Our school customers keep asking for a robot that children can program from a tablet and then watch walk across a desk. I'd like us to make one: a small white humanoid on two legs. It has to walk, dance, kick a ping-pong ball and stand on one leg, and a child should be able to teach it a pose by bending its limbs. It should show its mood on its face, make sounds, and notice a pat on the head or a hand waved before its chest. Each hand should hold a paper flag or a pen, 8.5 to 9 mm thick and up to 10 g.

Standing with its arms down, it must fit a storage bay 270 mm high and 160 mm wide, and it should weigh under 700 g. A charge should last for half an hour of brisk walking, at about 11 W from a 7.4 V battery, which is the voltage our repair partners stock. It charges from 5 V USB by a micro-USB B lead, with a plug body of up to 10.6 by 8.5 mm, and must keep still while it does. One switch has to stop all motion whatever the child's program is doing, and nobody should reach the battery without a screwdriver. Expect it to fall over several times a lesson.

We're plastics moulders, so plan on our own presses and 20,000 robots a year. The toolroom can manage two side slides in a mould, no more, and we have no two-colour presses. Shops will ask about 300 dollars, so parts and assembly together should stay under 130.

The designer's answer:

**What one leg has to carry**

Standing on one leg is the hard case. I budget 600 g: about 340 g for trunk and arms, and 130 g for each leg. With the trunk level, the standing hip holds the trunk 18.5 mm to its side and the lifted leg 39 mm away: 9.81 × (0.34 × 0.0185 + 0.13 × 0.039) = 0.11 N m.

A crouch on both legs puts about 220 g over each knee, at most 36 mm away, which makes 0.08 N m. An arm is easy. Even if all 60 g of arm and flag sat at the hand, 76 mm from the shoulder, it would need 0.045 N m.

**Sixteen joints, and none for turning**

Each arm gets three joints: shoulder pitch, shoulder roll and elbow. Each leg gets five: hip roll, hip pitch, knee, ankle pitch and ankle roll. Rolling both hip and ankle lets the body lean over one foot. The mass centre lies about 100 mm above the ankle, so an 11° lean moves it 100 × sin 11° = 19 mm, nearly the whole 20.5 mm from the robot's middle to the leg.

A joint to turn each leg about the vertical would help with steering. Stacked in the leg, it needs a 30 mm housing, 0.6 mm of clearance and a 4 mm cheek. That takes the height from 236.5 to 271 mm, over the limit, and adds two servos to the cost. The robot turns by shuffling instead. Head and trunk are one body, which saves a neck servo.

**One servo case for every joint**

A common hobby servo of 40 × 20 × 38 mm weighs about 45 g. Sixteen make 720 g, more than the whole robot may weigh. I choose a serial-bus micro servo of 23 × 12 × 24 mm and 13 g, with metal gears, a slip clutch and a potentiometer that reports the angle when a child bends the joint.

Its motor gives 1.75 N mm at stall and the gears pass 42%. At 300:1 that is 0.22 N m for the arms, and at 450:1 it is 0.33 N m for the legs. Their ratings are 0.08 and 0.12 N m. Each servo drives its joint directly, so there are no rods or belts to fit.

**Joints that spare the servo's shaft**

A horn on one side alone would send the leg's sideways bending into the servo's small output bearing. With the weight at the sole's outer edge, 27.5 mm from the leg's middle, that is 5.9 N × 27.5 mm = 162 N mm. So a fork holds nearly every housing from both sides, on an acetal horn and an acetal idler. Their 7.8 mm journals run in 8 mm bores about 27 mm apart, and take this moment with 6 N each, on top of their share of the weight.

The heads are 11 mm across with two flats, and are pressed into the cheeks. In the legs, countersunk screws also draw cheek and horn together.

Shoulder pitch can be held only from the trunk. There a split acetal collar runs between the fork's web and a flange on its hub, and takes the arm's bending.

**Legs 41 mm apart, shoes set outward**

A fork is 39.2 mm wide, but the hip roll axes are only 37 mm apart to keep the lever short. Each leg therefore sits 2 mm outside its axis, which leaves 1.8 mm between the forks. The thigh holds two servos tail to tail: 17 + 17 + 2 gives 36 mm between hip and knee.

A shoe is 46.6 mm wide, so two centred shoes would overlap by 5.6 mm. I shift each 6 mm outward. The pad then reaches 15.5 mm inward and 27.5 mm outward of the ankle.

**A trunk built round the battery**

Shoulder pitch servos outside the trunk would add 24 mm a side and make the robot 186 mm wide. Inside, the width stays at 138 mm. An inner frame and a clamp plate hold these two servos and the two hip roll servos. The 15 × 26 × 53 mm pack stands between them, with 1 mm of foam on each flank for swelling. Behind the frame only about 13 mm is left under the shell, too little for the pack, so the main board goes there.

**Shells that carry the load**

Bent metal brackets would have to be bought and would still need covers. At 20,000 a year, moulded housings can do both jobs. Leg housings part through the servo, which then drops in from the open side, and half bores come straight out of the mould. Walls are 1.6 mm in the limbs and 1.8 mm in the trunk shells.

Housings and shells are ABS. The forks at shoulder and hip and the shin sides are PC-ABS, for falls. Visor and chest window are tinted polycarbonate. Mittens, grommets, power button and sensor boot are TPE. Foam and sole rubber are die cut. Only shoulder fork, hip cheek and grommet need slides, and none needs more than two.

Without two-colour presses, the black sole is a piece of its own under the white shoe. The soft mitten has an eye that is trapped round a screw boss.

**Power, boards and leads**

All sixteen servos stalled draw 16 × 0.6 = 9.6 A of the pack's 10 A. Lights and sound can add 10 W ÷ 7.4 V = 1.4 A, so they have to be held to 0.4 A. A MOSFET feeds servos, lights and sound, and only the slide switch can turn it on, so software can't override the switch. It is held off while the USB lead is in.

Six three-wire chains run from servo to servo. At moving joints the leads cross in loops, pinched to 0.9 mm at both ends so that no pull reaches a plug. The eyes are two 5 × 7 dot matrices. A gesture sensor will look through the chest window, a copper foil lies under the crown, and a 28 mm loudspeaker plays through the back.

**Building and mending it**

The frame closes first, then the legs are built onto it. Main board, pack and front shell follow, then the arms, and last the rear shell. Each servo is driven to its angle before its horn goes on, and the controller stores the remaining offset. A pack change means four shell screws, two strap screws and both shells off. That is slow, but the frame keeps the arms in place.

**Against the brief**

- Size: met, 236.5 of 270 mm high and 138 of 160 mm wide.
- Mass: 600 of 700 g by estimate. Servos and pack make 257 g; the rest has yet to be added up.
- One leg: 0.11 of 0.12 N m at the hip with the arms down, a thin margin on guessed masses. The one-leg pose swings the lifted leg out 26°, so the moment has to be worked out for that, then tested. Holding out the arm over the lifted leg adds about 0.02 N m and goes over the rating, so the other arm has to go out instead. A full crouch on one leg needs about 0.18 N m at the knee, and standing on one toe 0.26 N m at the ankle. Both are above the rating and below stall, so only for moments, which the controller still has to time by the motor's heat.
- Walking, dancing and kicking: to be tested. Turning by shuffling will be slow.
- Teaching by hand: every joint reports its angle. The effort to turn the gears backward is to be tested.
- Flag or pen: the mitten's ring is 8 mm inside, so it springs round 8.5 to 9 mm. The arm carries 10 g within its rating. Grip is to be tested.
- Face, sound, pat and wave: all fitted but the gesture sensor, which isn't in the model yet; sensing ranges to be tested.
- Programming from a tablet: the main board needs a controller with Bluetooth, which isn't chosen yet. To be tested.
- Running time: 0.85 Ah ÷ 1.5 A = 34 minutes at 7.4 V and 11 W. A pack worn to 80% gives 27, short of the half hour asked, so 0.94 Ah is needed. The 1.5 A is an estimate, to be tested.
- USB plug: the 12.5 × 9 mm well leaves 0.25 mm above and below the plug. The socket isn't drawn yet and must sit truer than that. Charging itself is to be tested.
- Still while charging, and one switch for all motion: the circuit cuts every servo's supply, to be tested. A robot that is cut off while it stands may sink or fall. The gears' drag has to be measured against the knee's 0.08 N m and, on one leg, the hip's 0.11 N m to settle this.
- Battery behind screws: met.
- Falls: to be tested.
- Moulds: met, two slides at most and one colour in each.
- Cost: not costed. The 130 dollars stay open until servos, pack and boards are quoted. One servo case, no neck or turning joints, and pieces shared between left and right serve it.

design.py (build123d, millimetres) builds the pieces and their assembly, and ends with product, the parts list, where each made piece names the folder of its shop programs. Its other words: bodies: what moves as one, the first standing still; joins: how the copies of a body hold; joints: a tree, each at 0 in the pose drawn; holds_by: the pair that keeps a setting, or hand, or load; flexible: thin and springy; stops: copies that meet at the end of a range; cables: drawn only; order: each copy with the way it comes from, and how far; show: about six seconds of the product at work; yearly: how many are made in a year; spec: the ratings, loads, sizes and flows of such a product; drives: what moves each axis; tools: tool points with their payload; balances: it walks, flies, swims or balances. Part 1 of 3:

FILE: design.py
"""A small two-legged teaching robot: sixteen bus servos in moulded shells."""

import math
from bisect import bisect
from functools import cache
from itertools import accumulate

from build123d import *


# Skeleton. The trunk's origin lies between the hip roll axes.
HIP_X = 18.5  # hip roll axis from the middle
LEG_OUT = 2  # the leg's middle lies outside that axis
HIP_DROP = 36  # hip roll to hip pitch
THIGH = 36
SHIN = 33.5
ANKLE_DROP = 17  # ankle pitch to ankle roll
ANKLE_Z = 13.5  # ankle roll above the floor
SHOULDER_X, SHOULDER_Z = 56.5, 41.5  # where shoulder pitch and roll cross
UPPER_ARM = 35

# Each axis: its range from the upright stance, and its angle on the right and on the left
AXES = {
    "shoulder pitch": ((-90, 90), 66, 67),
    "shoulder roll": ((-8, 150), -6.5, -5.5),
    "elbow": ((0, 100), 57.5, 56.5),
    "hip roll": ((-10, 45), 12.3, 10.5),
    "hip pitch": ((-40, 80), 0, 1.5),
    "knee": ((0, 100), 0, 0),
    "ankle pitch": ((-40, 50), 0, 5),  # toe up, it ends where the cuff comes down on the toe cap
    "ankle roll": ((-25, 25), 8, 24.5),
}
STANCE_X = -36

# Mouldings
WALL, RIB = 1.6, 1.25
DRAFT = 0.6
PLAY = 0.1  # between pieces that are fixed to each other
LEAD_IN = 0.3
SHUT_OFF = 3  # the lean of a notch's edges, along which cavity and core shut on each other
GATE_ROOM = 0.6  # for the stub of a gate on a rim that fits into another piece
ROOT = WALL / 2  # radius of the inside corner between two walls
CRUSH, BEAD = 0.04, 1  # how far a crush rib is squeezed, and its width

# Serial bus micro servo; its output is z, its tail points to -y
SERVO_W, SERVO_H = 12, 24
SERVO_NOSE, SERVO_TAIL = 6, 17
GEAR_COVER, GEAR_COVER_H, OUTPUT_GEAR = 11, 1, 8
SPLINE, SPLINE_ROOT, SPLINE_TEETH, SPLINE_TOP = 4.8, 4.2, 18, 15
SOCKET_Y, SOCKET_Z, SOCKET_WALL, SOCKET_H = -13, -3.5, 0.5, 1  # one on each flank
PLUG_W, PLUG_L, PLUG_T, PLUG_H = 5.6, 5.4, 1.8, 1.5  # three ways at 1.7, 4 A, as Hirose DF65: it latches from above, and its wires leave along the flank
PLUG_END = PLUG_L / 2 - SOCKET_Z  # they leave here, toward the servo's bottom
LEAD, LEAD_W = 1.1, 3.4  # three AWG 24 wires side by side
BEND = 3 * LEAD
WAY_W, WAY_T = PLUG_W + 0.6, PLUG_T + 0.6  # a window that such a plug goes through
SEAT = SERVO_H / 2 + PLAY  # the faces that hold the servo along its axis
FLANK = SERVO_W / 2 + PLAY / 2
NIP = SERVO_W / 2 - CRUSH  # ribs that clamp the servo, so that its case can't rock
PINCH = 0.9  # the gap that a lead is clamped in, so that no pull reaches its plug
GRIP, GRIP_RIB = SERVO_W / 2 + PINCH, (PLUG_END + 0.25, PLUG_END + 1.8)  # the rib that does so on the servo's flank
GRIP_ACROSS = (SOCKET_Y - LEAD_W / 2, SOCKET_Y + LEAD_W / 2)
WAY_X = GRIP_RIB[1] + BEND  # where the lead of a servo that lies across its housing has turned to the wall

# Every joint: a housing between two cheeks, on a horn and an idler
HOUSING = 15  # half its width
CHEEK_IN, CHEEK_OUT = 15.6, 19.6
BORE, JOURNAL, JOURNAL_END = 8, 7.8, 12.4
HEAD, HEAD_FLATS, HEAD_LOW, HEAD_TOP = 11, 8, 15.2, 18
HORN_FLOOR, HORN_RECESS, IDLER_HOLE, IDLER_FLOOR = 16.2, 4.4, 5, 13.8
POCKET = HEAD_TOP - CHEEK_IN
ROUND_TIGHT, FLAT_TIGHT = 0.06, 0.1  # a head is pressed in on its round and flats; a leg servo's stall adds 10 MPa on its flats
CENTRE_HOLE, SUNK_HEAD, SUNK_RIM = 2.2, 3.8, 0.3  # in the legs an M2 screw, ISO 7046, draws cheek, horn and output together

# Thread-forming screws 1.7 in the limbs and 2 in the shells
PILOT, CLEARANCE, COUNTERBORE = 1.3, 1.9, 3.6
BOSS, WELL, SPIGOT, WELL_FLOOR = 3.6, 5.6, 0.9, 2.2
BIG_PILOT, BIG_CLEARANCE, BIG_COUNTERBORE, BIG_BOSS, BIG_WELL = 1.6, 2.3, 4.2, 4.2, 6.4
EASED = 0.4  # the play of a spigot that doesn't locate
BESIDE = FLANK + WELL / 2 + PLAY / 2  # a screw next to a servo, from its axis

# Trunk: height, half width, depth in front, depth behind, fullness
TRUNK_ROWS = [(-5, 35.3, 28.5, 28.5, 4.6), (6, 36.3, 30, 29.8, 4.4), (22, 36.9, 30.5, 30, 3.8), (41, 36.9, 30.3, 30, 3.2),
              (56, 36.8, 29.8, 29.8, 2.9), (68, 36.2, 29, 29, 2.7)]
CROWN, CROWN_POWER, CROWN_FULL = 32.5, 2.45, 2.5
BELLY = 7  # radius of the lower edge
SHELL = 1.8
HIP_GAP_TOP, HIP_GAP_DEEP = 1, 20.3  # the opening that the hips swing in
SHOULDER_FACE, SHOULDER_PAD = 37.8, 15.3
COLLAR, COLLAR_END = 21.6, 38.2
COLLAR_BORE, COLLAR_FLANGE, COLLAR_FLAT = 14, 24.4, 11.4
COLLAR_GATE = 3  # the width of the pocket in the frame that takes the stub of the gate on that flat
COLLAR_START, COLLAR_STEP, COLLAR_THRUST = 32.9, 34.2, 35.6
LIP_FROM, LIP_H, LIP_INSET = 63, 1.2, 0.9
SHELL_SCREWS = [(x * side, y) for x, y in ((30.6, 7), (30.2, 59)) for side in (-1, 1)]
SHELL_FLOOR, EAR, EAR_T = 1.6, 6.8, 2.8
ARM_PORT_X, ARM_PORT_Z, ARM_PORT_DEEP = 35.6, 15, 3.8  # where an arm's lead passes the middle of the front shell's wall
ARM_SLOT, ARM_SLOT_R = (6.6, 6.5), 2  # its grommet's slot in the rim
GROMMET_GROOVE, GROMMET_LIP, GROMMET_SQUEEZE = 2.4, 1.1, 0.2
GROMMET_IN, GROMMET_OUT, BELL = -4.4, 2.5, 3.1  # its ends, from the wall's middle, and the length of its bell mouth

# Face and chest
FACE_Z, FACE_DEEP, FACE_TILT = 77, 18.6, 24.5
VISOR_W, VISOR_UP, VISOR_DOWN, VISOR_FULL = 56, 24.1, 20.7, 2.7
VISOR_RIM, VISOR_RISE, VISOR_WALL = 0.8, 8, 1.4
EYE_UP, DOT_PITCH, DOT = 4, 2.54, 2.1
MATRIX_W, MATRIX_H, MATRIX_T = 17.8, 12.7, 6.3  # 0.7 inch dot matrix, 5 x 7, on its side
LIT = [(-1, 1), (1, 1), (-1, 0), (0, 0), (1, 0), (0, -1)]
MASK_T, MASK_COLLAR = 1.2, 3.2
EYE_SCREWS = [(-21, EYE_UP), (21, EYE_UP)]
FACE_WINDOW, MASK_DRAW = (37, 15), 0.2  # the mask's bosses end short of the board, which so clamps the shell
EYE_BOARD, EYE_BOARD_UP, SMALL_BOARD_T = (48, 29), -1.5, 1
EYE_IN, EYE_OUT = (-15.5, -8), (15.5, -8)  # its sockets
CHEST_Z, CHEST_W, CHEST_H, CHEST_FRONT = 23, 15.2, 42.4, 31
CHEST_SEAT, CHEST_FLANGE, CHEST_FLANGE_T = 26, 1.5, 1.2
CHEST_BACK = CHEST_SEAT - CHEST_FLANGE_T
CHEST_SCREWS = [(-12.5, 0), (12.5, 0)]
CHEST_BOARD, CHEST_EARS = (18, 46), (31, 8)
CHEST_LIGHTS = [(0, -12.3), (0, -5.2)]
SENSOR_AT, SENSOR, SENSOR_EYE_Y = (0, 12.5), (2.35, 3.95, 1.35), 1.35  # infrared gesture sensor, its receiver above its sender
RISER, RISER_T = (9.6, 8), 2.4  # a small board that brings it to 1 behind the window
BOOT, BOOT_H, BOOT_WELL = (5, 6.6), 2.75, (1.5, 2.1)  # squeezed to 2.4 between riser and window; its wells open to 45 degrees all round

# The back
SPEAKER_Z, SPEAKER_D, SPEAKER_OPEN, SPEAKER_H, SPEAKER_SEAT = 14.5, 28, 24, 5, 26.6
GRILLE_SLOT, GRILLE_PITCH, GRILLE_SLOTS = 2, 4, 5
USB_Z, USB_WELL, USB_MOUTH, USB_FLOOR = 44.5, (12.5, 9), (8.8, 4.2), 26.2
BUTTON_Z, BUTTON, BUTTON_FLANGE, BUTTON_SEAT, BUTTON_TOP = 57, 8, 10, 27, 29.3  # it lies 0.5 below the back
BUTTON_FLOAT, BUTTON_GRIP = 0.5, 0.2  # it stands clear of the shell by more than the board's place can stray, and is stretched over the slider
SWITCH_BODY, SWITCH_H, SLIDER, STROKE = (8.6, 4.3, 4.7), 8.7, 2, 2  # slide switch, as C&K OS102011MS2Q
SWITCH_LUG_X, SWITCH_LUG_HOLE = 4.1, 1.5
FOIL, FOIL_T, FOIL_Z, FOIL_SLOPE = (16, 7), 0.2, 98, 8

# Inner frame, pack and main board
FRAME_X, FRAME_LOW, FRAME_TOP = 26.4, -7.9, 55.5
PITCH_SERVO_X = 21.8
FRAME_SCREWS = [(HIP_X * side, y) for y in (20.8, SHOULDER_Z + BESIDE) for side in (-1, 1)]
NOSE, NOSE_RING, NOSE_STEP = 24.8, 27.6, 31.3  # the tube that carries a shoulder's collar
PACK, PACK_LOW, BAY, BAY_TOP = (15, 26, 53), -6, 8.5, 50
CELL_PAD, CELL_PAD_T = (20, 47), 1  # soft foam on the pack's flanks, which the cells can swell 10% into
END_PAD = (13, 10)  # on its top, where it takes up 2 of the pack's length
PACK_FRONT = PACK[1] - HOUSING + WALL  # it lies against the clamp plate
STRAP_LOW, STRAP_WAIST, STRAP_TOP, STRAP_W = -7.2, 10, 45, 20  # below its waist it keeps clear of the hip cheeks
STRAP_EARS, STRAP_T, STRAP_Z, STRAP_SCREW_X = (29.5, 6.5), 2, 20.8, 11.5
STRAP_SCREWS = [(STRAP_SCREW_X * side, STRAP_Z) for side in (-1, 1)]
FOAM, FOAM_T, FOAM_SEAT = (14, 40), 3, 0.4  # squeezed to 2 between strap and pack
MAIN_BOARD, MAIN_BOARD_Z, MAIN_BOARD_T, MAIN_BOARD_CORNER, STANDOFF = (47, 54), 58, 1.6, 7, 17.2
BOARD_SCREWS = [(x * side, y) for x, y in ((19, 43), (12, 52)) for side in (-1, 1)]
FRAME_PORT_X = 12  # the lead of the frame's servos leaves here
LEG_SOCKET_X, ARM_SOCKET_X, SOCKET_HIGH = 6.2, 17.5, 21.5
SPEAKER_SOCKET, TOUCH_SOCKET = (19, -6), (-15.5, 13.6)  # the former opens to the side, the latter toward the crown
PACK_SOCKET, EYE_SOCKET, FRAME_SOCKET = (0, 6.5), (-12.5, 1.5), (14.5, 14)  # on the side toward the head
CLAMP_HALF, CLAMP_LAND, CLAMP_H, CLAMP_WALL = 6.7, 4, 3.6, 1.5  # the clamp that pinches both legs' leads on the clamp plate, between the hips
CLAMP_BOSS, CLAMP_SEAT, CLAMP_LEAD_X = 4, 19.5, 4.5

# Arms: outlines are x (outward), y and corner radius
WEB_OUT, WEB_T, WEB_HALF = -18.2, 4, 8.8
SHOULDER_CHEEK = [(WEB_OUT, -WEB_HALF, 1), (6.9, -6.5, 6.9), (6.9, 6.5, 6.9), (WEB_OUT, WEB_HALF, 1)]
HUB_END, HUB_FLANGE = -22.5, 18
CAP_SCREWS = [(WEB_OUT + WEB_T / 2, y) for y in (-5.6, 5.6)]
CAP_TONGUE, CAP_JOINT = (1.5, 4), CHEEK_IN - 4  # the cap takes the corner with it
CHEEK_CORE = [(-12.5, -7, y - 1.2, y + 1.2) for y in (-3, 3)]  # cored out from inside, between ribs
ARM_R, ARM_END = 12.5, -21
ARM_HOUSING = [(ARM_R, ARM_R, 12.4), (-ARM_R, ARM_R, 12.4), (-ARM_R, ARM_END, 4), (ARM_R, ARM_END, 4)]
ELBOW_CHEEK = [(11.2, -7, 4), (-11, -11.4, 3.5), (-6.4, -UPPER_ARM - 7, 4), (6.4, -UPPER_ARM - 7, 4)]
ARM_SCREWS = [(-BESIDE, 0), (BESIDE, 0)]
CHEEK_RIB = (2.3, 3.3)
FOREARM = [(11.1, 11.3, 11), (-11.6, 11.3, 11), (-9.4, -24, 16), (-2.3, -36, 9), (6.9, -42, 3.3), (12.4, -17, 60)]
FOREARM_SEAM, FOREARM_EDGE = 11.5, 3  # where the lid parts
FOREARM_SCREWS = [(3, -27.5), (0, -SERVO_TAIL - 3)]
MITTEN_AT, MITTEN_R, MITTEN_T, MITTEN_H, MITTEN_EDGE = (-3, -40.7), 6.1, 4.2, 19, 1.6
MITTEN_FROM, MITTEN_ARC = 235, 283  # from the fingertips round to the thumb

# Legs
ROLL_CHEEK_W = 17.4
YOKE_TOP, YOKE_UNDER, YOKE_HALF, YOKE_R, YOKE_CORNER = 19.5, 15.1, 10, 9.3, 6.5
YOKE_SCREWS = [(-5.2, 16.6), (5.2, 16.6)]
ROLL_CHEEK = [(5.7, -21.4, 3), (CHEEK_OUT, -14.7, 3), (CHEEK_OUT, 9, 0), (CHEEK_IN, 9, 0), (CHEEK_IN, -12.1, 1), (4.8, -17.4, 2)]
LAP = 7.6  # how far each cheek's foot reaches past the middle
THIGH_R, THIGH_EDGE = 13, 2.2
THIGH_SCREWS = [(0, BESIDE), (0, -THIGH - BESIDE)]
CUFF_TOP, CUFF_LOW, CUFF_SAG = 10.5, -15.3, 2.2
CUFF_IN, CUFF_OUT, CUFF_CROWN, CUFF_HALF, CUFF_CORNER = 13.7, 15.8, 0.7, 13.5, 5
SHIN_SIDE = [(-CUFF_OUT, CUFF_TOP, 1), (-CUFF_OUT, CUFF_LOW, 1), (-12.3, CUFF_LOW, 1), (-6, -SHIN - 7.2, 6), (6, -SHIN - 7.2, 6), (10.5, -19, 20),
             (10.5, CUFF_TOP, 10)]
SHIN_SLOT, SHIN_SLOT_DEEP = (-12, -6, -SHIN - 2.5, -SHIN + 3.5), 1.2  # in the front edge; it ends 2 short of the horn's pocket
SHIN_SCREWS = [(-8, -16.7), (7, -17)]
ANKLE_R, ANKLE_LOW, ANKLE_CORNER = 12, -23.1, 6
ANKLE_SCREWS = [(0, BESIDE), (-8.7, -20), (8.7, -20)]
ANKLE_SLOT_X, ANKLE_SLOT = 13.6, (-2, 8.5)
ANKLE_WINDOW, ANKLE_MOUTH = (5.5, 10, -2, 5.5), 0.8  # for the lead from the knee; how deep that to the foot is flared
ANKLE_STOP_X = 3.6  # two ribs under the servo's tail, which the driver for the roll horn's screw passes between

# Feet: the floor is z = 0, the roll axis x = 0, the toe points to -y
SHOE_OUT, SHOE_MID = 6, -4  # the shoe's widest place
SHOE_HALF, TOE, HEEL, TOE_FULL, HEEL_FULL = 23.3, 42, 34, 3.5, 3
PAD_T, SOLE_TOP, SOLE_LIP = 1, 5, 1.4
SHOE_WALL_TOP, SHOE_RISE, SHOE_POWERS = 9, 24.3, (2.5, 2.5, 2.3)
VALLEY, VALLEY_Z, VALLEY_X = 12.6, 9.5, 15.5
FLARE_Z, FLARE = 22, 7.5  # the valley opens upward for the shin to lean in
ROLL_SERVO_Y = -(ANKLE_R + CHEEK_IN)
SADDLE, SADDLE_T, SOLE_RIBS = 5.5, 2.8, (ROLL_SERVO_Y - 9, ROLL_SERVO_Y + 7)
LEAD_ARCH = [(-4.5, -9.5, 0), (-5.7, 12.2, 1), (-10.4, 12.2, 2), (-14, 5.5, 6), (-14.8, -9.5, 0)]  # from the roll axis, in the toe cap's back
SHOE_SCREWS = [(SHOE_OUT + x * side, y) for x, y in ((15.5, -26), (11, 20)) for side in (-1, 1)]

BASE = (Align.CENTER, Align.CENTER, Align.MIN)
FRONT = Plane.XZ.location  # these turn a piece's z to face the front, the back or a side
BACK = Plane((0, 0, 0), (-1, 0, 0), (0, 1, 0)).location
SIDE = {side: Plane((0, 0, 0), (0, side, 0), (side, 0, 0)).location for side in (-1, 1)}
FACE = Pos(0, FACE_Z, FACE_DEEP) * Rot(-FACE_TILT, 0, 0)  # the visor's seat in the front shell
FOIL_SEAT = Pos(0, FOIL_Z, 0) * Rot(90 + FOIL_SLOPE, 0, 0)  # a flat under the rear shell's crown


# Sculpted bodies: lofts through rows of (height, half width, depth to -y, depth to +y, fullness of each side)


def section(z, half, near, far, near_full, far_full, slope=0):
    """One row's outline. A fullness of 2 is an ellipse, 5 nearly square; a depth of 0 leaves that side straight; slope is the draft."""
    edges = []
    for depth, power in ((-near, near_full), (far, far_full)):
        if abs(depth) < 1e-6:
            edges.append(Edge.make_line((half, 0, z), (-half, 0, z)))
            continue
        lean = min(slope * abs(depth), 0.6 * half)
        turns = [k * math.pi / 400 for k in range(401)]
        rise = [abs(math.sin(t)) ** (2 / power) if 0 < k < 400 else 0 for k, t in enumerate(turns)]
        fine = [Vector((half - lean * r) * math.copysign(abs(math.cos(t)) ** (2 / power), math.cos(t)), depth * r, z) for t, r in zip(turns, rise)]
        run = [0, *accumulate((b - a).length for a, b in zip(fine, fine[1:]))]
        spots = [(bisect(run, s := run[-1] * k / 16) - 1, s) for k in range(1, 16)]
        points = [fine[0], *(fine[i] + (fine[i + 1] - fine[i]) * ((s - run[i]) / (run[i + 1] - run[i])) for i, s in spots), fine[-1]]
        ways = [Vector(-lean, way * depth, 0).normalized() * (run[-1] / 16) for way in (1, -1)]
        edges.append(Edge.make_spline(points, ways, parameters=list(range(17)), scale=False))
    return Wire(edges)


def dome(row, rise, powers, full=None):
    """Rows that close a body above this row; powers say how square its width and its two depths run out."""
    z, *sizes = row
    steps = (0.15, 0.3, 0.45, 0.6, 0.72, 0.82, 0.9, 0.95, 0.98, 0.993, 0.999)
    return [(z + rise * t, *(size * (1 - t**p) ** (1 / p) for size, p in zip(sizes, powers)), *(full or sizes[3:])) for t in steps]


def sculpt(rows, step, draft=0):
    """A smooth solid through the rows, lofted at even steps on curves that never overshoot them."""
    spans = [math.hypot(b[0] - a[0], max(abs(v - u) for u, v in zip(a[1:4], b[1:4]))) for a, b in zip(rows, rows[1:])]
    rates = [[(v - u) / h for u, v in zip(a, b)] for a, b, h in zip(rows, rows[1:], spans)]
    slopes = [rates[0], *([2 * p * q / (p + q) if p * q > 0 else 0 for p, q in zip(a, b)] for a, b in zip(rates, rates[1:])), rates[-1]]
    wires, count = [], round(sum(spans) / step)
    for i in range(count + 1):
        s, k = i * sum(spans) / count, 0
        while k < len(spans) - 1 and s > spans[k]:
            s, k = s - spans[k], k + 1
        t, h = s / spans[k], spans[k]
        row = [(1 + 2 * t) * (1 - t) ** 2 * a + t * (1 - t) ** 2 * h * p + t * t * (3 - 2 * t) * b + t * t * (t - 1) * h * q
               for a, b, p, q in zip(rows[k], rows[k + 1], slopes[k], slopes[k + 1])]
        wires.append(section(*row, math.tan(math.radians(draft))))
    return Solid.make_loft(wires)


# Features that many pieces share. Most pieces part at z = 0 and show their outside to +z.


def outline(corners, z=0, inset=0):
    """A sketch at height z from corners (x, y, radius), less an inset."""
    with BuildSketch(Plane.XY.offset(z)) as sketch:
        with BuildLine():
            FilletPolyline([corner[:2] for corner in corners], radius=[corner[2] for corner in corners], close=True)
        make_face()
        if inset:
            offset(amount=-inset, kind=Kind.INTERSECTION)
    return sketch.sketch


def bars(boxes, z):
    """A sketch at height z of rectangles (x0, x1, y0, y1)."""
    with BuildSketch(Plane.XY.offset(z)) as sketch:
        for x0, x1, y0, y1 in boxes:
            with Locations(((x0 + x1) / 2, (y0 + y1) / 2)):
                Rectangle(abs(x1 - x0), abs(y1 - y0))
    return sketch.sketch


def block(boxes, root, tip, mode=Mode.ADD, draft=DRAFT):
    """Ribs, pads or windows: rectangles at height root, drawn in by the draft toward tip."""
    for box in boxes:
        extrude(bars([box], root), amount=tip - root, taper=draft, mode=mode)


def both_sides(*boxes):
    return [(side * x0, side * x1, y0, y1) for x0, x1, y0, y1 in boxes for side in (-1, 1)]


def shut_off(height):
    """How far the edge of a notch leans over this height."""
    return height * math.tan(math.radians(SHUT_OFF))


def notches(boxes, top):
    """Rectangles at height top, on both sides of the middle, which widen toward the parting."""
    wider = shut_off(top)
    block(both_sides(*[(x0 - wider, x1 + wider, y0 - wider, y1 + wider) for x0, x1, y0, y1 in boxes]), 0, top, draft=SHUT_OFF)


def post(spots, d, start, end, mode=Mode.ADD, draft=DRAFT):
    """Round posts or holes, d across at height start, which open by the draft toward end."""
    length = abs(end - start)
    with Locations(*[Pos(x, y, start) * Rot(180 * (end < start), 0, 0) for x, y in spots]):
        if draft:
            Cone(d / 2, d / 2 + length * math.tan(math.radians(draft)), length, align=BASE, mode=mode)
        else:
            Cylinder(d / 2, length, align=BASE, mode=mode)


def hole(spots, d, mouth, end):
    """Plain holes with a lead-in at their mouth."""
    post(spots, d, mouth, end, Mode.SUBTRACT, 0)
    post(spots, d, mouth + math.copysign(LEAD_IN, end - mouth), mouth, Mode.SUBTRACT, 30)


def pilots(spots, mouth, end, d=PILOT):
    """Cored holes for thread-forming screws, d across half way down, with a lead-in."""
    post(spots, d - abs(end - mouth) * math.tan(math.radians(DRAFT)), end, mouth, Mode.SUBTRACT)
    post(spots, d, mouth + math.copysign(LEAD_IN, end - mouth), mouth, Mode.SUBTRACT, 30)


def bosses(spots, z, depth=5.5, d=BOSS, pilot=PILOT):
    """The ends of screw bosses: a spigot below z, with a lead-in, and a pilot hole."""
    post(spots, d, z - SPIGOT + LEAD_IN, z + PLAY, draft=0)
    post(spots, d - 2 * LEAD_IN * math.tan(math.radians(30)), z - SPIGOT, z - SPIGOT + LEAD_IN, draft=30)
    pilots(spots, z - SPIGOT, z + depth, pilot)


def wells(spots, z, top, d=BOSS, clearance=CLEARANCE, counterbore=COUNTERBORE):
    """Where those bosses are screwed: a seat for the spigot above z, a floor and a counterbore."""
    post(spots, d + PLAY, z - 1, z + SPIGOT, Mode.SUBTRACT, 0)
    post(spots, d + PLAY, z + LEAD_IN, z, Mode.SUBTRACT, 30)
    post(spots, clearance, z, z + WELL_FLOOR, Mode.SUBTRACT, 0)
    post(spots, counterbore, z + WELL_FLOOR, top, Mode.SUBTRACT)


def ease_seats(spots, d, mouth, floor):
    """Of four seats for spigots only the first stays close: the one across from it is a slot that points there, and the other two are wide."""
    first, *beside, across = spots
    post(beside, d + EASED, mouth, floor, Mode.SUBTRACT, 0)
    with BuildSketch(Plane.XY.offset(mouth)) as slot:
        with Locations(across):
            SlotOverall(d + EASED, d + PLAY, rotation=math.degrees(math.atan2(across[1] - first[1], across[0] - first[0])))
    extrude(slot.sketch, amount=floor - mouth, mode=Mode.SUBTRACT)


def head(round_play=0, flat_play=0):
    """The head of a horn or idler: round, with two flats that carry the torque."""
    with BuildSketch() as sketch:
        Circle((HEAD + round_play) / 2)
        Rectangle(HEAD_FLATS + flat_play, 2 * HEAD, mode=Mode.INTERSECT)
    return sketch.sketch


def head_seat(wider=0):
    return head(wider - ROUND_TIGHT, wider - FLAT_TIGHT)


def pocket(place, depth=POCKET, screwed=False):
    """The keyed pocket for such a head, sunk along the place's z, with a lead-in; screwed: with a countersunk hole in its floor."""
    extrude(place * head_seat(), amount=depth, mode=Mode.SUBTRACT)
    loft([place * head_seat(LEAD_IN), place * Pos(0, 0, LEAD_IN) * head_seat()], mode=Mode.SUBTRACT)
    if screwed:
        face, rim = CHEEK_OUT - CHEEK_IN, SUNK_HEAD / 2 + PLAY
        low = face - SUNK_RIM - (SUNK_HEAD - CENTRE_HOLE) / 2
        with BuildPart(mode=Mode.PRIVATE) as countersink:
            with BuildSketch(Plane.XZ):
                Polygon((0, 0), (CENTRE_HOLE / 2, 0), (CENTRE_HOLE / 2, low), (rim, face - SUNK_RIM + PLAY), (rim, face), (0, face), align=None)
            revolve(axis=Axis.Z)
        add(place * countersink.part, mode=Mode.SUBTRACT)


def cross_bore(y, d=BORE, z=0, length=2 * HOUSING + 2):
    with Locations((0, y, z)):
        Cylinder(d / 2, length, rotation=(0, 90, 0), mode=Mode.SUBTRACT)


def lead_windows(x, ys, low, high):
    """Windows that a plug goes through, on both sides of the middle."""
    block(both_sides(*[(x - WAY_T / 2, x + WAY_T / 2, y - WAY_W / 2, y + WAY_W / 2) for y in ys]), low, high, Mode.SUBTRACT)


def round_top(part, radius):
    fillet(part.faces().sort_by(Axis.Z)[-1].outer_wire().edges(), radius)


def mirrored(piece):
    with BuildPart() as other:
        add(piece)
        mirror(about=Plane.YZ, mode=Mode.REPLACE)
    return other.part


# Servo, horn and idler


def spline(play=0):
    with BuildSketch() as sketch:
        steps = [((SPLINE_ROOT if k % 2 else SPLINE) + play, math.pi * k / SPLINE_TEETH) for k in range(2 * SPLINE_TEETH)]
        Polygon(*[(d / 2 * math.cos(a), d / 2 * math.sin(a)) for d, a in steps], align=None)
    return sketch.sketch


@cache
def make_servo():
    top = SERVO_H / 2
    with BuildPart() as case:
        block([(-SERVO_W / 2, SERVO_W / 2, -SERVO_TAIL, SERVO_NOSE)], -top, top - GEAR_COVER_H, draft=0)
        fillet(case.edges().filter_by(Axis.Z), 1)
        chamfer(case.edges().filter_by(Plane.XY), LEAD_IN)
        post([(0, 0)], GEAR_COVER, 0, top, draft=0)  # over the output gear
        post([(0, -GEAR_COVER / 2 - 1)], GEAR_COVER / 2, 0, top, draft=0)  # over the pin of the compound gears
        post([(0, 0)], SPLINE + 2 * PLAY, top - 2, top, Mode.SUBTRACT, 0)
        post([(0, 0)], OUTPUT_GEAR + 2 * PLAY, top - 3 - PLAY, top - 2 + PLAY, Mode.SUBTRACT, 0)
        for side in (-1, 1):  # each socket with its plug in it, which fits one way only: its ears latch behind the socket's open end
            flank = Plane.YZ.offset(side * (SERVO_W / 2 - SOCKET_WALL)) * Pos(SOCKET_Y, -PLUG_END)
            with BuildSketch(flank):
                Rectangle(PLUG_W + 2 * SOCKET_WALL, PLUG_L + SOCKET_WALL, align=(Align.CENTER, Align.MIN))
            extrude(amount=side * (SOCKET_WALL + SOCKET_H))
            with BuildSketch(flank):
                Rectangle(PLUG_W - 2 * SOCKET_WALL, PLUG_L, align=(Align.CENTER, Align.MIN))
                with Locations((0, PLUG_L / 3)):
                    Rectangle(PLUG_W, PLUG_L / 3)
            extrude(amount=side * (SOCKET_WALL + PLUG_H))
    return case.part


@cache
def make_servo_output():
    with BuildPart() as output:
        post([(0, 0)], OUTPUT_GEAR, SERVO_H / 2 - 3, SERVO_H / 2 - 2, draft=0)  # the last gear, shut in the case, without its teeth
        post([(0, 0)], SPLINE, SERVO_H / 2 - 2, SERVO_H / 2, draft=0)
        extrude(Pos(0, 0, SERVO_H / 2) * spline(), amount=SPLINE_TOP - SERVO_H / 2)
        post([(0, 0)], SPLINE_ROOT - PLAY, SPLINE_TOP, 0, Mode.INTERSECT, 45)  # lead-in
        post([(0, 0)], 2, SPLINE_TOP, SPLINE_TOP - 4.5, Mode.SUBTRACT, 0)  # M2
    return output.part


def pivot():
    with BuildPart() as part:
        post([(0, 0)], JOURNAL, JOURNAL_END, HEAD_LOW, draft=0)
        chamfer(part.faces().sort_by(Axis.Z)[0].edges(), LEAD_IN)
        extrude(Pos(0, 0, HEAD_LOW) * head(), amount=HEAD_TOP - HEAD_LOW)
        split(bisect_by=Plane.XZ.offset(GATE_ROOM - HEAD / 2))  # a flat for the gate
        chamfer(part.faces().sort_by(Axis.Z)[-1].edges(), LEAD_IN)
    return part.part


def make_horn():
    with BuildPart() as horn:
        add(pivot())
        extrude(Pos(0, 0, JOURNAL_END) * spline(-CRUSH), amount=SPLINE_TOP - JOURNAL_END, mode=Mode.SUBTRACT)  # a push fit
        post([(0, 0)], SPLINE_ROOT - 2 * PLAY, JOURNAL_END + 0.5, JOURNAL_END, Mode.SUBTRACT, 45)
        post([(0, 0)], CENTRE_HOLE, SPLINE_TOP, HORN_FLOOR, Mode.SUBTRACT, 0)
        post([(0, 0)], HORN_RECESS, HORN_FLOOR, HEAD_TOP, Mode.SUBTRACT, 0)
    return horn.part


def make_idler():
    with BuildPart() as idler:
        add(pivot())
        post([(0, 0)], IDLER_HOLE, IDLER_FLOOR, JOURNAL_END, Mode.SUBTRACT)
        pilots([(0, 0)], HEAD_TOP, IDLER_FLOOR, BIG_PILOT)  # for the cheeks that serve on both sides of a joint, and so have a screw hole
    return idler.part


def cross_recess(d, top, depth):
    with BuildSketch(Plane.XY.offset(top)) as cross:
        Rectangle(0.9 * d, 0.22 * d)
        Rectangle(0.22 * d, 0.9 * d)
    extrude(cross.sketch, amount=-depth, mode=Mode.SUBTRACT)


def screw_tip(d, tapping):
    return (0.1 * d, 0.8 * d) if tapping else (0.38 * d, 0.12 * d)


def make_screw(d, length, tapping=True):
    """A pan head screw with a cross recess: thread-forming, or ISO 7045."""
    across, high = (1.9 * d, 0.83 * d) if tapping else (2 * d, 0.8 * d)
    tip = screw_tip(d, tapping)
    with BuildPart() as screw:
        with BuildSketch(Plane.XZ):
            with BuildLine():
                Polyline((across / 2, high / 2), (across / 2, 0), (d / 2, 0), (d / 2, tip[1] - length), (tip[0], -length), (0, -length), (0, high),
                         (across / 4, high))
                RadiusArc((across / 4, high), (across / 2, high / 2), across / 3)
            make_face()
        revolve(axis=Axis.Z)
        cross_recess(d, high, high / 2)
    return screw.part


def make_sunk_screw(d, length, tapping=True):
    """A countersunk screw with a cross recess, its head's top at z = 0: thread-forming, or ISO 7046."""
    high, tip = SUNK_RIM + (SUNK_HEAD - d) / 2, screw_tip(d, tapping)
    with BuildPart() as screw:
        with BuildSketch(Plane.XZ):
            Polygon((0, 0), (0, -length), (tip[0], -length), (d / 2, tip[1] - length), (d / 2, -high), (SUNK_HEAD / 2, -SUNK_RIM), (SUNK_HEAD / 2, 0),
                    align=None)
        revolve(axis=Axis.Z)
        cross_recess(d, 0, 0.7 * high)
    return screw.part


# Arms


@cache
def shoulder_skin():
    with BuildPart() as skin:
        extrude(outline(SHOULDER_CHEEK), amount=CHEEK_OUT, taper=DRAFT)
        round_top(skin, 0.6)
        with BuildSketch(Plane.XZ):  # the bevel toward the trunk
            Polygon((WEB_OUT, CHEEK_OUT - 3), (WEB_OUT + 3.5, CHEEK_OUT + 0.5), (WEB_OUT, CHEEK_OUT + 0.5), align=None)
        extrude(amount=2 * WEB_HALF, both=True, mode=Mode.SUBTRACT)
    return skin.part


def make_shoulder_fork():
    """Web, hub and front cheek. The collar runs between the hub's flange and the web, which so take the arm's bending off the servo."""
    web_in, horn_seat, thrust = WEB_OUT + WEB_T, PITCH_SERVO_X + HEAD_LOW - SHOULDER_X, COLLAR_THRUST - PLAY / 2 - SHOULDER_X
    with BuildPart() as flange:
        with BuildSketch(Plane.YZ.offset(HUB_END)):
            Circle(HUB_FLANGE / 2)
        extrude(amount=thrust - HUB_END)
        chamfer(flange.edges().filter_by(GeomType.CIRCLE), LEAD_IN)
        block([(HUB_END, thrust, -HUB_FLANGE, HUB_FLANGE)], 0, HUB_FLANGE, Mode.INTERSECT)
        mirror(about=Plane.XY)
    with BuildPart() as fork:
        add(shoulder_skin())
        extrude(outline(SHOULDER_CHEEK), amount=-CAP_JOINT, taper=DRAFT)
        block([(web_in - 0.15, 20, -20, 20)], -CHEEK_IN, CHEEK_IN, Mode.SUBTRACT)
        add(flange.part)
        with BuildSketch(Plane.YZ.offset(thrust - 0.5)):
            Circle(COLLAR_BORE / 2 - PLAY)
        extrude(amount=WEB_OUT - thrust + 1)
        cross_bore(0, length=-2 * HUB_END)
        mouth = Pos(horn_seat + HEAD_TOP - HEAD_LOW, 0, 0) * Rot(0, -90, 0)
        pocket(mouth, HEAD_TOP - HEAD_LOW)
        extrude(mouth * head_seat(LEAD_IN), amount=-WEB_T, mode=Mode.SUBTRACT)  # the horn passes freely up to there
        pocket(Pos(0, 0, CHEEK_IN) * Rot(0, 0, 90))
        with Locations((CAP_SCREWS[0][0], 0, -CAP_JOINT - SPIGOT)):
            Box(*CAP_TONGUE, SPIGOT, align=BASE)
        block(CHEEK_CORE, CHEEK_IN, CHEEK_OUT - 2, Mode.SUBTRACT)
        pilots(CAP_SCREWS, -CAP_JOINT, -CAP_JOINT + 6.6)
    return fork.part


def make_shoulder_cap():
    """The rear cheek with the end of the web as its foot, through which it is screwed."""
    x, floor = CAP_SCREWS[0][0], CHEEK_IN + WELL_FLOOR
    with BuildPart() as cap:
        extrude(outline(SHOULDER_CHEEK, CHEEK_IN, 0.1), amount=CAP_JOINT - CHEEK_IN, taper=DRAFT)
        block([(WEB_OUT + WEB_T + 0.3, 20, -20, 20)], CAP_JOINT, CHEEK_IN, Mode.SUBTRACT)
        extrude(outline(SHOULDER_CHEEK, CHEEK_IN, 0.1), amount=CHEEK_OUT - CHEEK_IN, taper=DRAFT)
        round_top(cap, 0.6)
        pocket(Pos(0, 0, CHEEK_IN) * Rot(0, 0, 90))
        with Locations((x, 0, CAP_JOINT)):
            Box(CAP_TONGUE[0] + PLAY, CAP_TONGUE[1] + PLAY, SPIGOT + PLAY, align=BASE, mode=Mode.SUBTRACT)
        block(CHEEK_CORE, CHEEK_IN, CHEEK_OUT - 2, Mode.SUBTRACT)
        post(CAP_SCREWS, CLEARANCE, floor, CAP_JOINT, Mode.SUBTRACT)
        with BuildSketch(Plane.XY.offset(floor)):  # seats for the heads, open toward the trunk
            with Locations(*[(x - 2, y) for x, y in CAP_SCREWS]):
                SlotCenterToCenter(4, COUNTERBORE)
        extrude(amount=CHEEK_OUT - floor, mode=Mode.SUBTRACT)
    return cap.part


def cradle(reach, across):
    """Takes ribs and a bearing pad out of a room, for a servo whose axis is z."""
    ribs = both_sides(*[(FLANK, HOUSING, y - RIB / 2, y + RIB / 2) for y in across])
    ribs += [(-RIB / 2, RIB / 2, FLANK, HOUSING), (-RIB / 2, RIB / 2, -SERVO_TAIL, ARM_END + 1.5)]
    block(ribs, HOUSING - WALL, reach, Mode.SUBTRACT)
    post([(0, 0)], SERVO_W + 1, SEAT, HOUSING, Mode.SUBTRACT, 0)


@cache
def upper_arm_skin():
    with BuildPart() as cheek:
        extrude(outline(ELBOW_CHEEK, CHEEK_IN), amount=CHEEK_OUT - CHEEK_IN, taper=DRAFT)
        round_top(cheek, 0.6)
    with BuildPart() as stem:  # under the cheek the walls lean the other way
        extrude(outline(ELBOW_CHEEK, CHEEK_IN), amount=-CHEEK_IN, taper=DRAFT)
        block([(-20, 20, ARM_END - 1, 0)], CHEEK_IN, 0, Mode.INTERSECT)
    with BuildPart() as skin:
        extrude(outline(ARM_HOUSING), amount=HOUSING, taper=DRAFT)
        round_top(skin, 2.5)
        add([stem.part, cheek.part])
    return skin.part


@cache
def upper_arm_half(rear):
    grips = both_sides((GRIP, HOUSING, *GRIP_ACROSS))
    with BuildPart() as hollow:  # the cheek is cored out over the housing and toward the elbow
        extrude(outline(ELBOW_CHEEK, HOUSING - 3, WALL), amount=CHEEK_OUT - WALL - HOUSING + 3, taper=DRAFT)
        block([(-20, 20, ARM_END + 1.8, ARM_END - 1.2), (-20, 20, -UPPER_ARM + HEAD / 2 + RIB, -60)], CHEEK_OUT, 0, Mode.SUBTRACT)
        block([(-RIB / 2 - PLAY, RIB / 2 + PLAY, PLAY - SERVO_TAIL, ARM_END)], CHEEK_OUT, 0, Mode.SUBTRACT)
        block(both_sides((*CHEEK_RIB, ARM_END, -UPPER_ARM)), CHEEK_OUT, 0, Mode.SUBTRACT)
        if rear:
            block(grips, CHEEK_OUT, 0, Mode.SUBTRACT)
    with BuildPart() as room:
        extrude(outline(ARM_HOUSING, 0, WALL), amount=HOUSING - WALL, taper=DRAFT)
        round_top(room, 1)
        cradle(9.7 if rear else 5, [-6])
        post(ARM_SCREWS, WELL if rear else BOSS, 0, HOUSING, Mode.SUBTRACT)
        block(both_sides((BESIDE, HOUSING, -1.6, 1.6)), HOUSING, 0, Mode.SUBTRACT)
        if rear:
            block(grips, CHEEK_OUT, 9.7, Mode.SUBTRACT)
    with BuildPart() as half:
        add(upper_arm_skin())
        add([room.part, hollow.part], mode=Mode.SUBTRACT)
        hole([(0, 0)], BORE, HOUSING, SEAT)
        pocket(Pos(0, -UPPER_ARM, CHEEK_IN))
        if rear:
            wells(ARM_SCREWS, 0, CHEEK_IN)
            lead_windows(GRIP - WAY_T / 2, [SOCKET_Y], SEAT, CHEEK_OUT)  # from the trunk, and on to the forearm
        else:
            bosses(ARM_SCREWS, 0)
    return half.part


def make_upper_arm_front_left():
    return upper_arm_half(False)


def make_upper_arm_front_right():
    return mirrored(upper_arm_half(False))


def make_upper_arm_rear_right():
    return upper_arm_half(True)


def make_upper_arm_rear_left():
    return mirrored(upper_arm_half(True))


@cache
def forearm_body(seam, inset=0):
    """From the seam up: the shell starts at -FOREARM_SEAM, the lid at FOREARM_SEAM."""
    with BuildPart() as body:
        extrude(outline(FOREARM, seam, inset), amount=HOUSING - inset - seam, taper=DRAFT)
        round_top(body, FOREARM_EDGE - inset)
    return body.part


def wrist(z, play):
    """The opening that the mitten comes out of."""
    with BuildSketch(Plane.XY.offset(z)) as sketch:
        with Locations(MITTEN_AT):
            Circle(MITTEN_R + MITTEN_T / 2 + play)
    return sketch.sketch


@cache
def make_forearm_left():
    with BuildPart() as room:
        add(forearm_body(-FOREARM_SEAM, WALL))
        cradle(2, [0, -8])
        post(FOREARM_SCREWS, BOSS, -FOREARM_SEAM, HOUSING, Mode.SUBTRACT)
    with BuildPart() as shell:
        add(forearm_body(-FOREARM_SEAM))
        add(room.part, mode=Mode.SUBTRACT)
        hole([(0, 0)], BORE, HOUSING, SEAT)
        extrude(wrist(-FOREARM_SEAM, 0.25), amount=FOREARM_SEAM + MITTEN_H / 2 + PLAY, taper=DRAFT, mode=Mode.SUBTRACT)
        post(FOREARM_SCREWS, BOSS + 1, -FOREARM_SEAM, -MITTEN_H / 2 - PLAY, Mode.SUBTRACT, 0)
        bosses(FOREARM_SCREWS, -MITTEN_H / 2 - PLAY)
    return shell.part


def make_forearm_right():
    return mirrored(make_forearm_left())


@cache
def make_forearm_lid_right():
    low, grip = MITTEN_H / 2 + PLAY, (-HOUSING, -GRIP, *GRIP_ACROSS)
    with BuildPart() as tongue:  # closes the wrist under the mitten
        extrude(outline(FOREARM, low, PLAY), amount=FOREARM_SEAM - low)
        extrude(outline(FOREARM, low, WALL), amount=FOREARM_SEAM - low, mode=Mode.SUBTRACT)
        extrude(wrist(low, 0), amount=FOREARM_SEAM - low, mode=Mode.INTERSECT)
    with BuildPart() as ribs:  # they hold the servo, clamp its lead and centre the lid in the shell
        extrude(outline(FOREARM, low, WALL + PLAY), amount=FOREARM_SEAM - low, mode=Mode.ADD)
        extrude(bars([*both_sides((FLANK, HOUSING, -0.55, 0.55), (FLANK, HOUSING, -8.55, -7.45)), (-0.55, 0.55, FLANK, HOUSING), grip], low),
                amount=FOREARM_SEAM - low, mode=Mode.INTERSECT)
    with BuildPart() as room:
        add(forearm_body(FOREARM_SEAM, WALL))
        cradle(FOREARM_SEAM, [0, -8])
        block([grip], HOUSING, FOREARM_SEAM, Mode.SUBTRACT, 0)
    with BuildPart() as lid:
        add(forearm_body(FOREARM_SEAM))
        add(room.part, mode=Mode.SUBTRACT)
        add([tongue.part, ribs.part])
        post(FOREARM_SCREWS, WELL, low, HOUSING - 1)
        hole([(0, 0)], BORE, HOUSING, SEAT)
        wells(FOREARM_SCREWS, low, HOUSING)
        with Locations((WAY_T / 2 - GRIP, SOCKET_Y, SEAT)):  # the lead
            Box(WAY_T, WAY_W, HOUSING - SEAT, align=BASE, mode=Mode.SUBTRACT)
    return lid.part


def make_forearm_lid_left():
    return mirrored(make_forearm_lid_right())


def make_mitten():
    """Fingers and thumb as one soft, open ring that springs round a pen of 8.5 to 9, with an eye that goes over a screw boss."""
    eye = FOREARM_SCREWS[0]
    with BuildPart() as mitten:
        with BuildSketch():
            with BuildLine() as grip:
                CenterArc(MITTEN_AT, MITTEN_R, MITTEN_FROM, MITTEN_ARC)
            SlotArc(grip.edge(), MITTEN_T)
        extrude(amount=MITTEN_H / 2, taper=DRAFT)
        round_top(mitten, MITTEN_EDGE)
        toward = (Vector(MITTEN_AT) - Vector(eye)).normalized()
        with BuildSketch():
            with Locations(Pos(Vector(eye) + toward * 5) * Rot(0, 0, math.degrees(math.atan2(toward.Y, toward.X)))):
                Rectangle(6, 1.8)
        extrude(amount=MITTEN_H / 2 - 1, taper=DRAFT)
        post([eye], 6.4, MITTEN_H / 2, 0)
        post([eye], BOSS + 0.6, 0, MITTEN_H / 2, Mode.SUBTRACT)
        mirror(about=Plane.XY)
    return mitten.part


# Legs


def make_hip_cheek():
    """Front or rear cheek of the hip roll fork. Their feet are half-lapped, so that both screws of the yoke go through both."""
    half, foot = ROLL_CHEEK_W / 2, [(x, y - HIP_DROP) for x, y in YOKE_SCREWS]
    fork = outline(ROLL_CHEEK + [(-x, y, radius) for x, y, radius in reversed(ROLL_CHEEK)])
    with BuildPart() as cheek:
        for reach, end in ((half, -LAP), (-half, LAP + 2 * PLAY)):
            with BuildSketch():
                add(fork)
                add(bars([(end, 2 * CHEEK_OUT, -HIP_DROP, HIP_DROP)], 0), mode=Mode.INTERSECT)
            extrude(amount=reach, taper=DRAFT)
        with BuildSketch(Plane.YZ):  # round about the roll axis
            with Locations((half, 0)):
                Rectangle(2 * half, 4 * half)
            Circle(half, mode=Mode.SUBTRACT)
        extrude(amount=CHEEK_OUT + 1, mode=Mode.SUBTRACT)
        post(foot, BOSS + 0.3, half - 1, half + SPIGOT, draft=0)
        post(foot, CLEARANCE, 0, half + SPIGOT, Mode.SUBTRACT)
        pocket(Pos(CHEEK_IN, 0, 0) * Rot(0, 90, 0), screwed=True)
    return cheek.part


@cache
def yoke_skin():
    bend = CHEEK_OUT - YOKE_CORNER
    corners = [(-YOKE_HALF, YOKE_TOP, 1), (-YOKE_R, -YOKE_HALF, YOKE_R), (YOKE_R, -YOKE_HALF, YOKE_R), (YOKE_HALF, YOKE_TOP, 1)]
    with BuildPart() as skin:
        extrude(outline(corners, bend), amount=YOKE_CORNER, taper=DRAFT)
        round_top(skin, 0.6)
        with BuildSketch(Plane.YZ):  # the shoulder of the yoke
            with Locations((YOKE_TOP, CHEEK_OUT)):
                Rectangle(2 * YOKE_CORNER, 2 * YOKE_CORNER - 1)
            with Locations((YOKE_TOP - YOKE_CORNER - 0.05, bend - 0.05)):
                Circle(YOKE_CORNER + 0.05, mode=Mode.SUBTRACT)
        extrude(amount=YOKE_HALF + 1, both=True, mode=Mode.SUBTRACT)
        extrude(outline(corners, bend), amount=-bend, taper=DRAFT)
    return skin.part

def yoke_half(side):
    """The outer (1) or inner (-1) cheek of the hip pitch fork, with its piece of the bridge down to the seam."""
    seam = ROLL_CHEEK_W / 2 - side * LEG_OUT
    with BuildPart() as fork:  # the room for the thigh
        block([(-20, 20, -20, YOKE_UNDER + 0.1)], 0, CHEEK_IN)
        fillet(fork.edges().filter_by(Axis.X).group_by(Axis.Z)[-1].sort_by(Axis.Y)[-1], 2.5)
        post(YOKE_SCREWS, WELL + 0.2, seam, CHEEK_IN, Mode.SUBTRACT)
        block([(-20, 20, -20, 30)], 0, seam, draft=0)
    with BuildPart() as half:
        add(yoke_skin())
        add(fork.part, mode=Mode.SUBTRACT)
        if side > 0:
            wells(YOKE_SCREWS, seam, CHEEK_OUT, BOSS + 0.3)
        else:
            post(YOKE_SCREWS, BOSS + 0.3 + PLAY, seam, seam + SPIGOT, Mode.SUBTRACT, 0)
            pilots(YOKE_SCREWS, seam + SPIGOT, seam + 6)
        pocket(Pos(0, 0, CHEEK_IN), screwed=side > 0)
        block([(-YOKE_HALF + 2, YOKE_HALF - 2, HEAD / 2 + WALL, YOKE_UNDER - 2.8)], CHEEK_IN, CHEEK_OUT - 2, Mode.SUBTRACT)  # cored out
    return half.part


def make_yoke_outer():
    return yoke_half(1)


def make_yoke_inner():
    return yoke_half(-1)


@cache
def barrel(radius, length, low, corner, edge, inset=0):
    """Half a leg housing: round about the axes at y = 0 and -length, or cut off at y = low."""
    with BuildPart() as half:
        with BuildSketch(Plane.YZ):
            with Locations((-length / 2, 0)):
                SlotCenterToCenter(length, 2 * (radius - inset))
        extrude(amount=HOUSING + 1, both=True)
        plan = [(-HOUSING, low, corner), (HOUSING, low, corner), (HOUSING, 2 * radius, 0), (-HOUSING, 2 * radius, 0)]
        extrude(outline(plan, 0, inset), amount=radius + 1, taper=DRAFT, mode=Mode.INTERSECT)
        rims = [e for e in half.edges() if (e.center().Z > radius / 2 and e.bounding_box().size.Z < radius - inset - 0.5)
                or (e.geom_type == GeomType.ELLIPSE and e.center().Z > 1)]
        fillet([e for e in rims if abs(e.center().X) > 1 or e.center().Y < low + inset + 1], max(edge - inset, 0.5))
    return half.part


def thigh_body(inset=0):
    return barrel(THIGH_R, THIGH, -THIGH - 2 * THIGH_R, 0, THIGH_EDGE, inset)


def ankle_body(inset=0):
    return barrel(ANKLE_R, THIGH, ANKLE_LOW, ANKLE_CORNER, 1.2, inset)


def bed(y, tail, top):
    """Takes ribs and two bearing saddles out of a room, for a servo that lies along x at y, its tail to that side."""
    block([(-HOUSING, HOUSING, y + tail * along - RIB / 2, y + tail * along + RIB / 2) for along in (-2, 8.8)], top, NIP, Mode.SUBTRACT)
    block(both_sides((SEAT - 0.1, HOUSING, y - GEAR_COVER / 2, y + GEAR_COVER / 2)), top, 0, Mode.SUBTRACT)
    block([(-RIB / 2, RIB / 2, y - tail * FLANK, y - tail * HOUSING)], top, 0, Mode.SUBTRACT)


def thigh_half(rear):
    with BuildPart() as room:
        add(thigh_body(WALL))
        bed(0, -1, THIGH_R)
        bed(-THIGH, 1, THIGH_R)
        block([(-4, 4, -THIGH + SERVO_TAIL, -SERVO_TAIL)], THIGH_R, 0, Mode.SUBTRACT)  # between the servos
        post(THIGH_SCREWS, WELL if rear else BOSS, 0, THIGH_R, Mode.SUBTRACT)
        block([(-1.6, 1.6, y, y + math.copysign(5, y)) for _, y in THIGH_SCREWS], THIGH_R, 0, Mode.SUBTRACT)
        if rear:  # they clamp the leads
            block(both_sides((*GRIP_RIB, -8.8, GRIP_ACROSS[0]), (*GRIP_RIB, 8.8 - THIGH, -THIGH - GRIP_ACROSS[0])), THIGH_R, GRIP, Mode.SUBTRACT)
    with BuildPart() as half:
        add(thigh_body())
        add(room.part, mode=Mode.SUBTRACT)
        for y in (0, -THIGH):
            cross_bore(y)
        if rear:
            wells(THIGH_SCREWS, 0, THIGH_R)
            lead_windows(WAY_X, [SOCKET_Y - 0.3, -THIGH - SOCKET_Y + 0.3], THIGH_R - WALL, THIGH_R)
        else:
            bosses(THIGH_SCREWS, 0)
    return half.part


def make_thigh_front():
    return thigh_half(False)


def make_thigh_rear():
    return thigh_half(True)


@cache
def shin_side_skin():
    seam = CUFF_HALF + PLAY
    with BuildPart() as skin:
        extrude(outline(SHIN_SIDE, seam), amount=CHEEK_OUT - seam, taper=DRAFT)
        round_top(skin, 0.6)
        with BuildSketch(Plane.XZ):  # it wraps round to the cuff
            with Locations((-CUFF_OUT, CHEEK_OUT)):
                Rectangle(2 * CUFF_CORNER, 2 * CUFF_CORNER)
            with Locations((CUFF_CORNER - CUFF_OUT + 0.1, CHEEK_OUT - CUFF_CORNER - 0.05)):
                Circle(CUFF_CORNER + 0.1, mode=Mode.SUBTRACT)
        extrude(amount=SHIN, both=True, mode=Mode.SUBTRACT)
    return skin.part


@cache
def make_shin_side_left():
    with BuildPart() as side:
        add(shin_side_skin())
        block([(-CUFF_IN, 20, -2 * SHIN, 20)], CUFF_HALF, CHEEK_IN, Mode.SUBTRACT)
        for y in (0, -SHIN):
            pocket(Pos(0, y, CHEEK_IN), screwed=True)
        wells(SHIN_SCREWS, CHEEK_IN, CHEEK_OUT)
        block([(-4, 3.5, -SHIN + HEAD / 2 + WALL, -HEAD / 2 - WALL), (-11.5, -6, -12, 8)], CHEEK_IN, CHEEK_OUT - 2, Mode.SUBTRACT)  # cored out
        block([SHIN_SLOT], CHEEK_IN, CHEEK_IN + SHIN_SLOT_DEEP, Mode.SUBTRACT)
    return side.part


def make_shin_side_right():
    return mirrored(make_shin_side_left())


def make_cuff():
    """The front of the shin, with the brace that both sides are screwed to; z runs across the leg."""
    with BuildPart() as cuff:
        with BuildSketch(Plane.XZ):
            with BuildLine():
                ThreePointArc((-CUFF_OUT, -CUFF_HALF), (-CUFF_OUT - CUFF_CROWN, 0), (-CUFF_OUT, CUFF_HALF))
                Polyline((-CUFF_OUT, CUFF_HALF), (-CUFF_IN - 0.15, CUFF_HALF), (-CUFF_IN, 0), (-CUFF_IN - 0.15, -CUFF_HALF), (-CUFF_OUT, -CUFF_HALF))
            make_face()
        extrude(amount=SHIN, both=True)
        with BuildSketch(Plane.YZ):
            with BuildLine():
                ThreePointArc((CUFF_LOW, -CUFF_HALF - 1), (CUFF_LOW - CUFF_SAG, 0), (CUFF_LOW, CUFF_HALF + 1))
                Polyline((CUFF_LOW, CUFF_HALF + 1), (CUFF_TOP - 0.2, CUFF_HALF + 1), (CUFF_TOP, 0), (CUFF_TOP - 0.2, -CUFF_HALF - 1),
                         (CUFF_LOW, -CUFF_HALF - 1))
            make_face()
        extrude(amount=-2 * CUFF_OUT, mode=Mode.INTERSECT)
        fillet([e for e in cuff.edges() if e.center().Y > CUFF_TOP - 1 and e.center().X < -CUFF_OUT], 1.2)
        (x0, y0), (x1, y1) = SHIN_SCREWS
        brace = [(-CUFF_IN - 1, y0 + 5.5, 0), (-CUFF_IN - 1, y0 + 3.3, 0), (x0, y0 - 0.9, 0), (x1, y1 - 0.9, 0), (x1, y1 + 0.9, 0), (x0, y0 + 0.9, 0)]
        for way in (-1, 1):
            extrude(outline(brace), amount=way * (CUFF_HALF - 0.5), taper=DRAFT)
            post(SHIN_SCREWS, BOSS, way * (CHEEK_IN + SPIGOT), 0)
            pilots(SHIN_SCREWS, way * (CHEEK_IN + SPIGOT), way * (CHEEK_IN - 5.5))
    return cuff.part


def ankle_mouth():
    """The flared mouth of the window that the lead to the foot leaves by."""
    x, y = WAY_T / 2 + ANKLE_MOUTH - 2 * PLAY, WAY_W / 2 + ANKLE_MOUTH - 2 * PLAY
    return WAY_X - x, WAY_X + x, SOCKET_Y - y, SOCKET_Y + y


def ankle_half(rear):
    with BuildPart() as room:
        add(ankle_body(WALL))
        block([(-4.5, 4.5, y - RIB / 2, y + RIB / 2) for y in (2, -8.8)], ANKLE_R, NIP, Mode.SUBTRACT)
        block(both_sides((SEAT - 0.1, HOUSING, -GEAR_COVER / 2, GEAR_COVER / 2 if rear else HOUSING)), ANKLE_R, 0, Mode.SUBTRACT)
        block([(-RIB / 2, RIB / 2, FLANK, HOUSING), (-1.6, 1.6, BESIDE, HOUSING)], ANKLE_R, 0, Mode.SUBTRACT)
        stops = [0] if rear else [-ANKLE_STOP_X, ANKLE_STOP_X]
        block([(x - RIB / 2, x + RIB / 2, -SERVO_TAIL, -2 * HOUSING) for x in stops], ANKLE_R, 0, Mode.SUBTRACT)
        post(ANKLE_SCREWS, WELL if rear else BOSS, 0, ANKLE_R, Mode.SUBTRACT)
        block([(x - 1.6, x + 1.6, y, -2 * HOUSING) for x, y in ANKLE_SCREWS[1:]], ANKLE_R, 0, Mode.SUBTRACT)
        # Behind the roll pocket
        block([(-HEAD / 2 - WALL, HEAD / 2 + WALL, -ANKLE_DROP + HEAD_FLATS / 2 + 1.2, -2 * HOUSING)], ANKLE_R, ANKLE_R + CHEEK_IN - CHEEK_OUT, Mode.SUBTRACT)
        block(both_sides((*GRIP_RIB, *GRIP_ACROSS)), ANKLE_R, GRIP, Mode.SUBTRACT)  # they clamp the leads from the knee and to the foot
    with BuildPart() as half:
        add(ankle_body())
        add(room.part, mode=Mode.SUBTRACT)
        cross_bore(0)
        pocket(Pos(0, -ANKLE_DROP, ANKLE_R) * Rot(180, 0, 90), screwed=not rear)
        if rear:
            wells(ANKLE_SCREWS, 0, ANKLE_R)
            block(both_sides(ANKLE_WINDOW), ANKLE_R, FLANK, Mode.SUBTRACT)  # the lead from the knee, left or right
        else:
            bosses(ANKLE_SCREWS, 0, 5)
            block(both_sides((ANKLE_SLOT_X - 0.1, HOUSING + 1, *ANKLE_SLOT)), ANKLE_R, 0, Mode.SUBTRACT)
            lead_windows(WAY_X, [SOCKET_Y], FLANK, ANKLE_R)  # to the foot, left or right
            block(both_sides(ankle_mouth()), ANKLE_R, ANKLE_R - ANKLE_MOUTH, Mode.SUBTRACT, 45)
    return half.part


def make_ankle_front():
    return ankle_half(False)


def make_ankle_rear():
    return ankle_half(True)


def tread(z, inset):
    return z, SHOE_HALF - inset, TOE - inset, HEEL - inset, TOE_FULL, HEEL_FULL


@cache
def shoe_body(inset=0):
    """The whole shoe with the valley that the ankle stands in."""
    rows = [tread(SOLE_TOP - 2, inset - 0.06), tread(SHOE_WALL_TOP, inset + 0.12)]
    with BuildPart() as body:
        add(Pos(SHOE_OUT, SHOE_MID) * sculpt(rows + dome(rows[-1], SHOE_RISE - inset, SHOE_POWERS), 4))
        split(bisect_by=Plane.XY.offset(SOLE_TOP - bool(inset)))
        wide, low, high = VALLEY + inset, VALLEY_Z - inset, 2 * SHOE_RISE
        flank = [(wide, low, 2.5 + inset), (wide + 0.2, FLARE_Z, 10 - inset), (wide + FLARE, high, 0)]
        valley = outline(flank + [(-y, z, radius) for y, z, radius in reversed(flank)])
        extrude(Plane.YZ * valley, amount=2 * SHOE_HALF, both=True, mode=Mode.SUBTRACT)
    return body.part


@cache
def shoe_openings():
    low, toe_seat = SOLE_TOP - 1, ROLL_SERVO_Y + SEAT
    with BuildPart() as openings:
        block([(-VALLEY_X, VALLEY_X, -VALLEY - 0.3, VALLEY + 0.3)], low, VALLEY_Z + 3)  # the ankle's way down
        block([(-SADDLE - PLAY, SADDLE + PLAY, toe_seat, -toe_seat)], low, ANKLE_Z)  # for the sole's saddles
        with Locations((0, 0, ANKLE_Z)):
            Cylinder(BORE / 2, -2 * toe_seat, rotation=(90, 0, 0))
    return openings.part


@cache
def lead_arch():
    """The lead to the toe swings here as the ankle rolls, and touches nowhere."""
    with BuildPart() as arch:
        extrude(Plane.XZ * Pos(0, ANKLE_Z) * outline(LEAD_ARCH), amount=0.3 - ROLL_SERVO_Y - SEAT, dir=(0, -1, 0))
    return arch.part


@cache
def make_shoe_left():
    top = 2 * SHOE_RISE
    with BuildPart() as room:
        add(shoe_body(WALL))
        post(SHOE_SCREWS, BIG_BOSS, ANKLE_Z, top, Mode.SUBTRACT)
        # They hold the servo down
        block([(1, 15, y - 0.8, y + 0.8) for y in (ROLL_SERVO_Y + 2, ROLL_SERVO_Y + 8)], SHOE_RISE + SHOE_WALL_TOP, ANKLE_Z + NIP, Mode.SUBTRACT)
        grip = (-SOCKET_Y - PLUG_W / 2, -SOCKET_Y + PLUG_W / 2, *(ROLL_SERVO_Y - y for y in GRIP_RIB))  # it clamps the lead where that leaves its plug
        block([grip], SHOE_RISE + SHOE_WALL_TOP, ANKLE_Z + GRIP, Mode.SUBTRACT)
    with BuildPart() as shoe:
        add(shoe_body())
        add(room.part, mode=Mode.SUBTRACT)
        add([shoe_openings(), lead_arch()], mode=Mode.SUBTRACT)
        bosses(SHOE_SCREWS, ANKLE_Z, 9, BIG_BOSS, BIG_PILOT)
    return shoe.part


def make_shoe_right():
    return mirrored(make_shoe_left())


@cache
def sole_body():
    rows = [tread(PAD_T, 1.3), tread(PAD_T + 1, 0.55), tread(PAD_T + 2.5, 0.15), tread(SOLE_TOP, 0)]
    return Pos(SHOE_OUT, SHOE_MID) * sculpt(rows, 1)
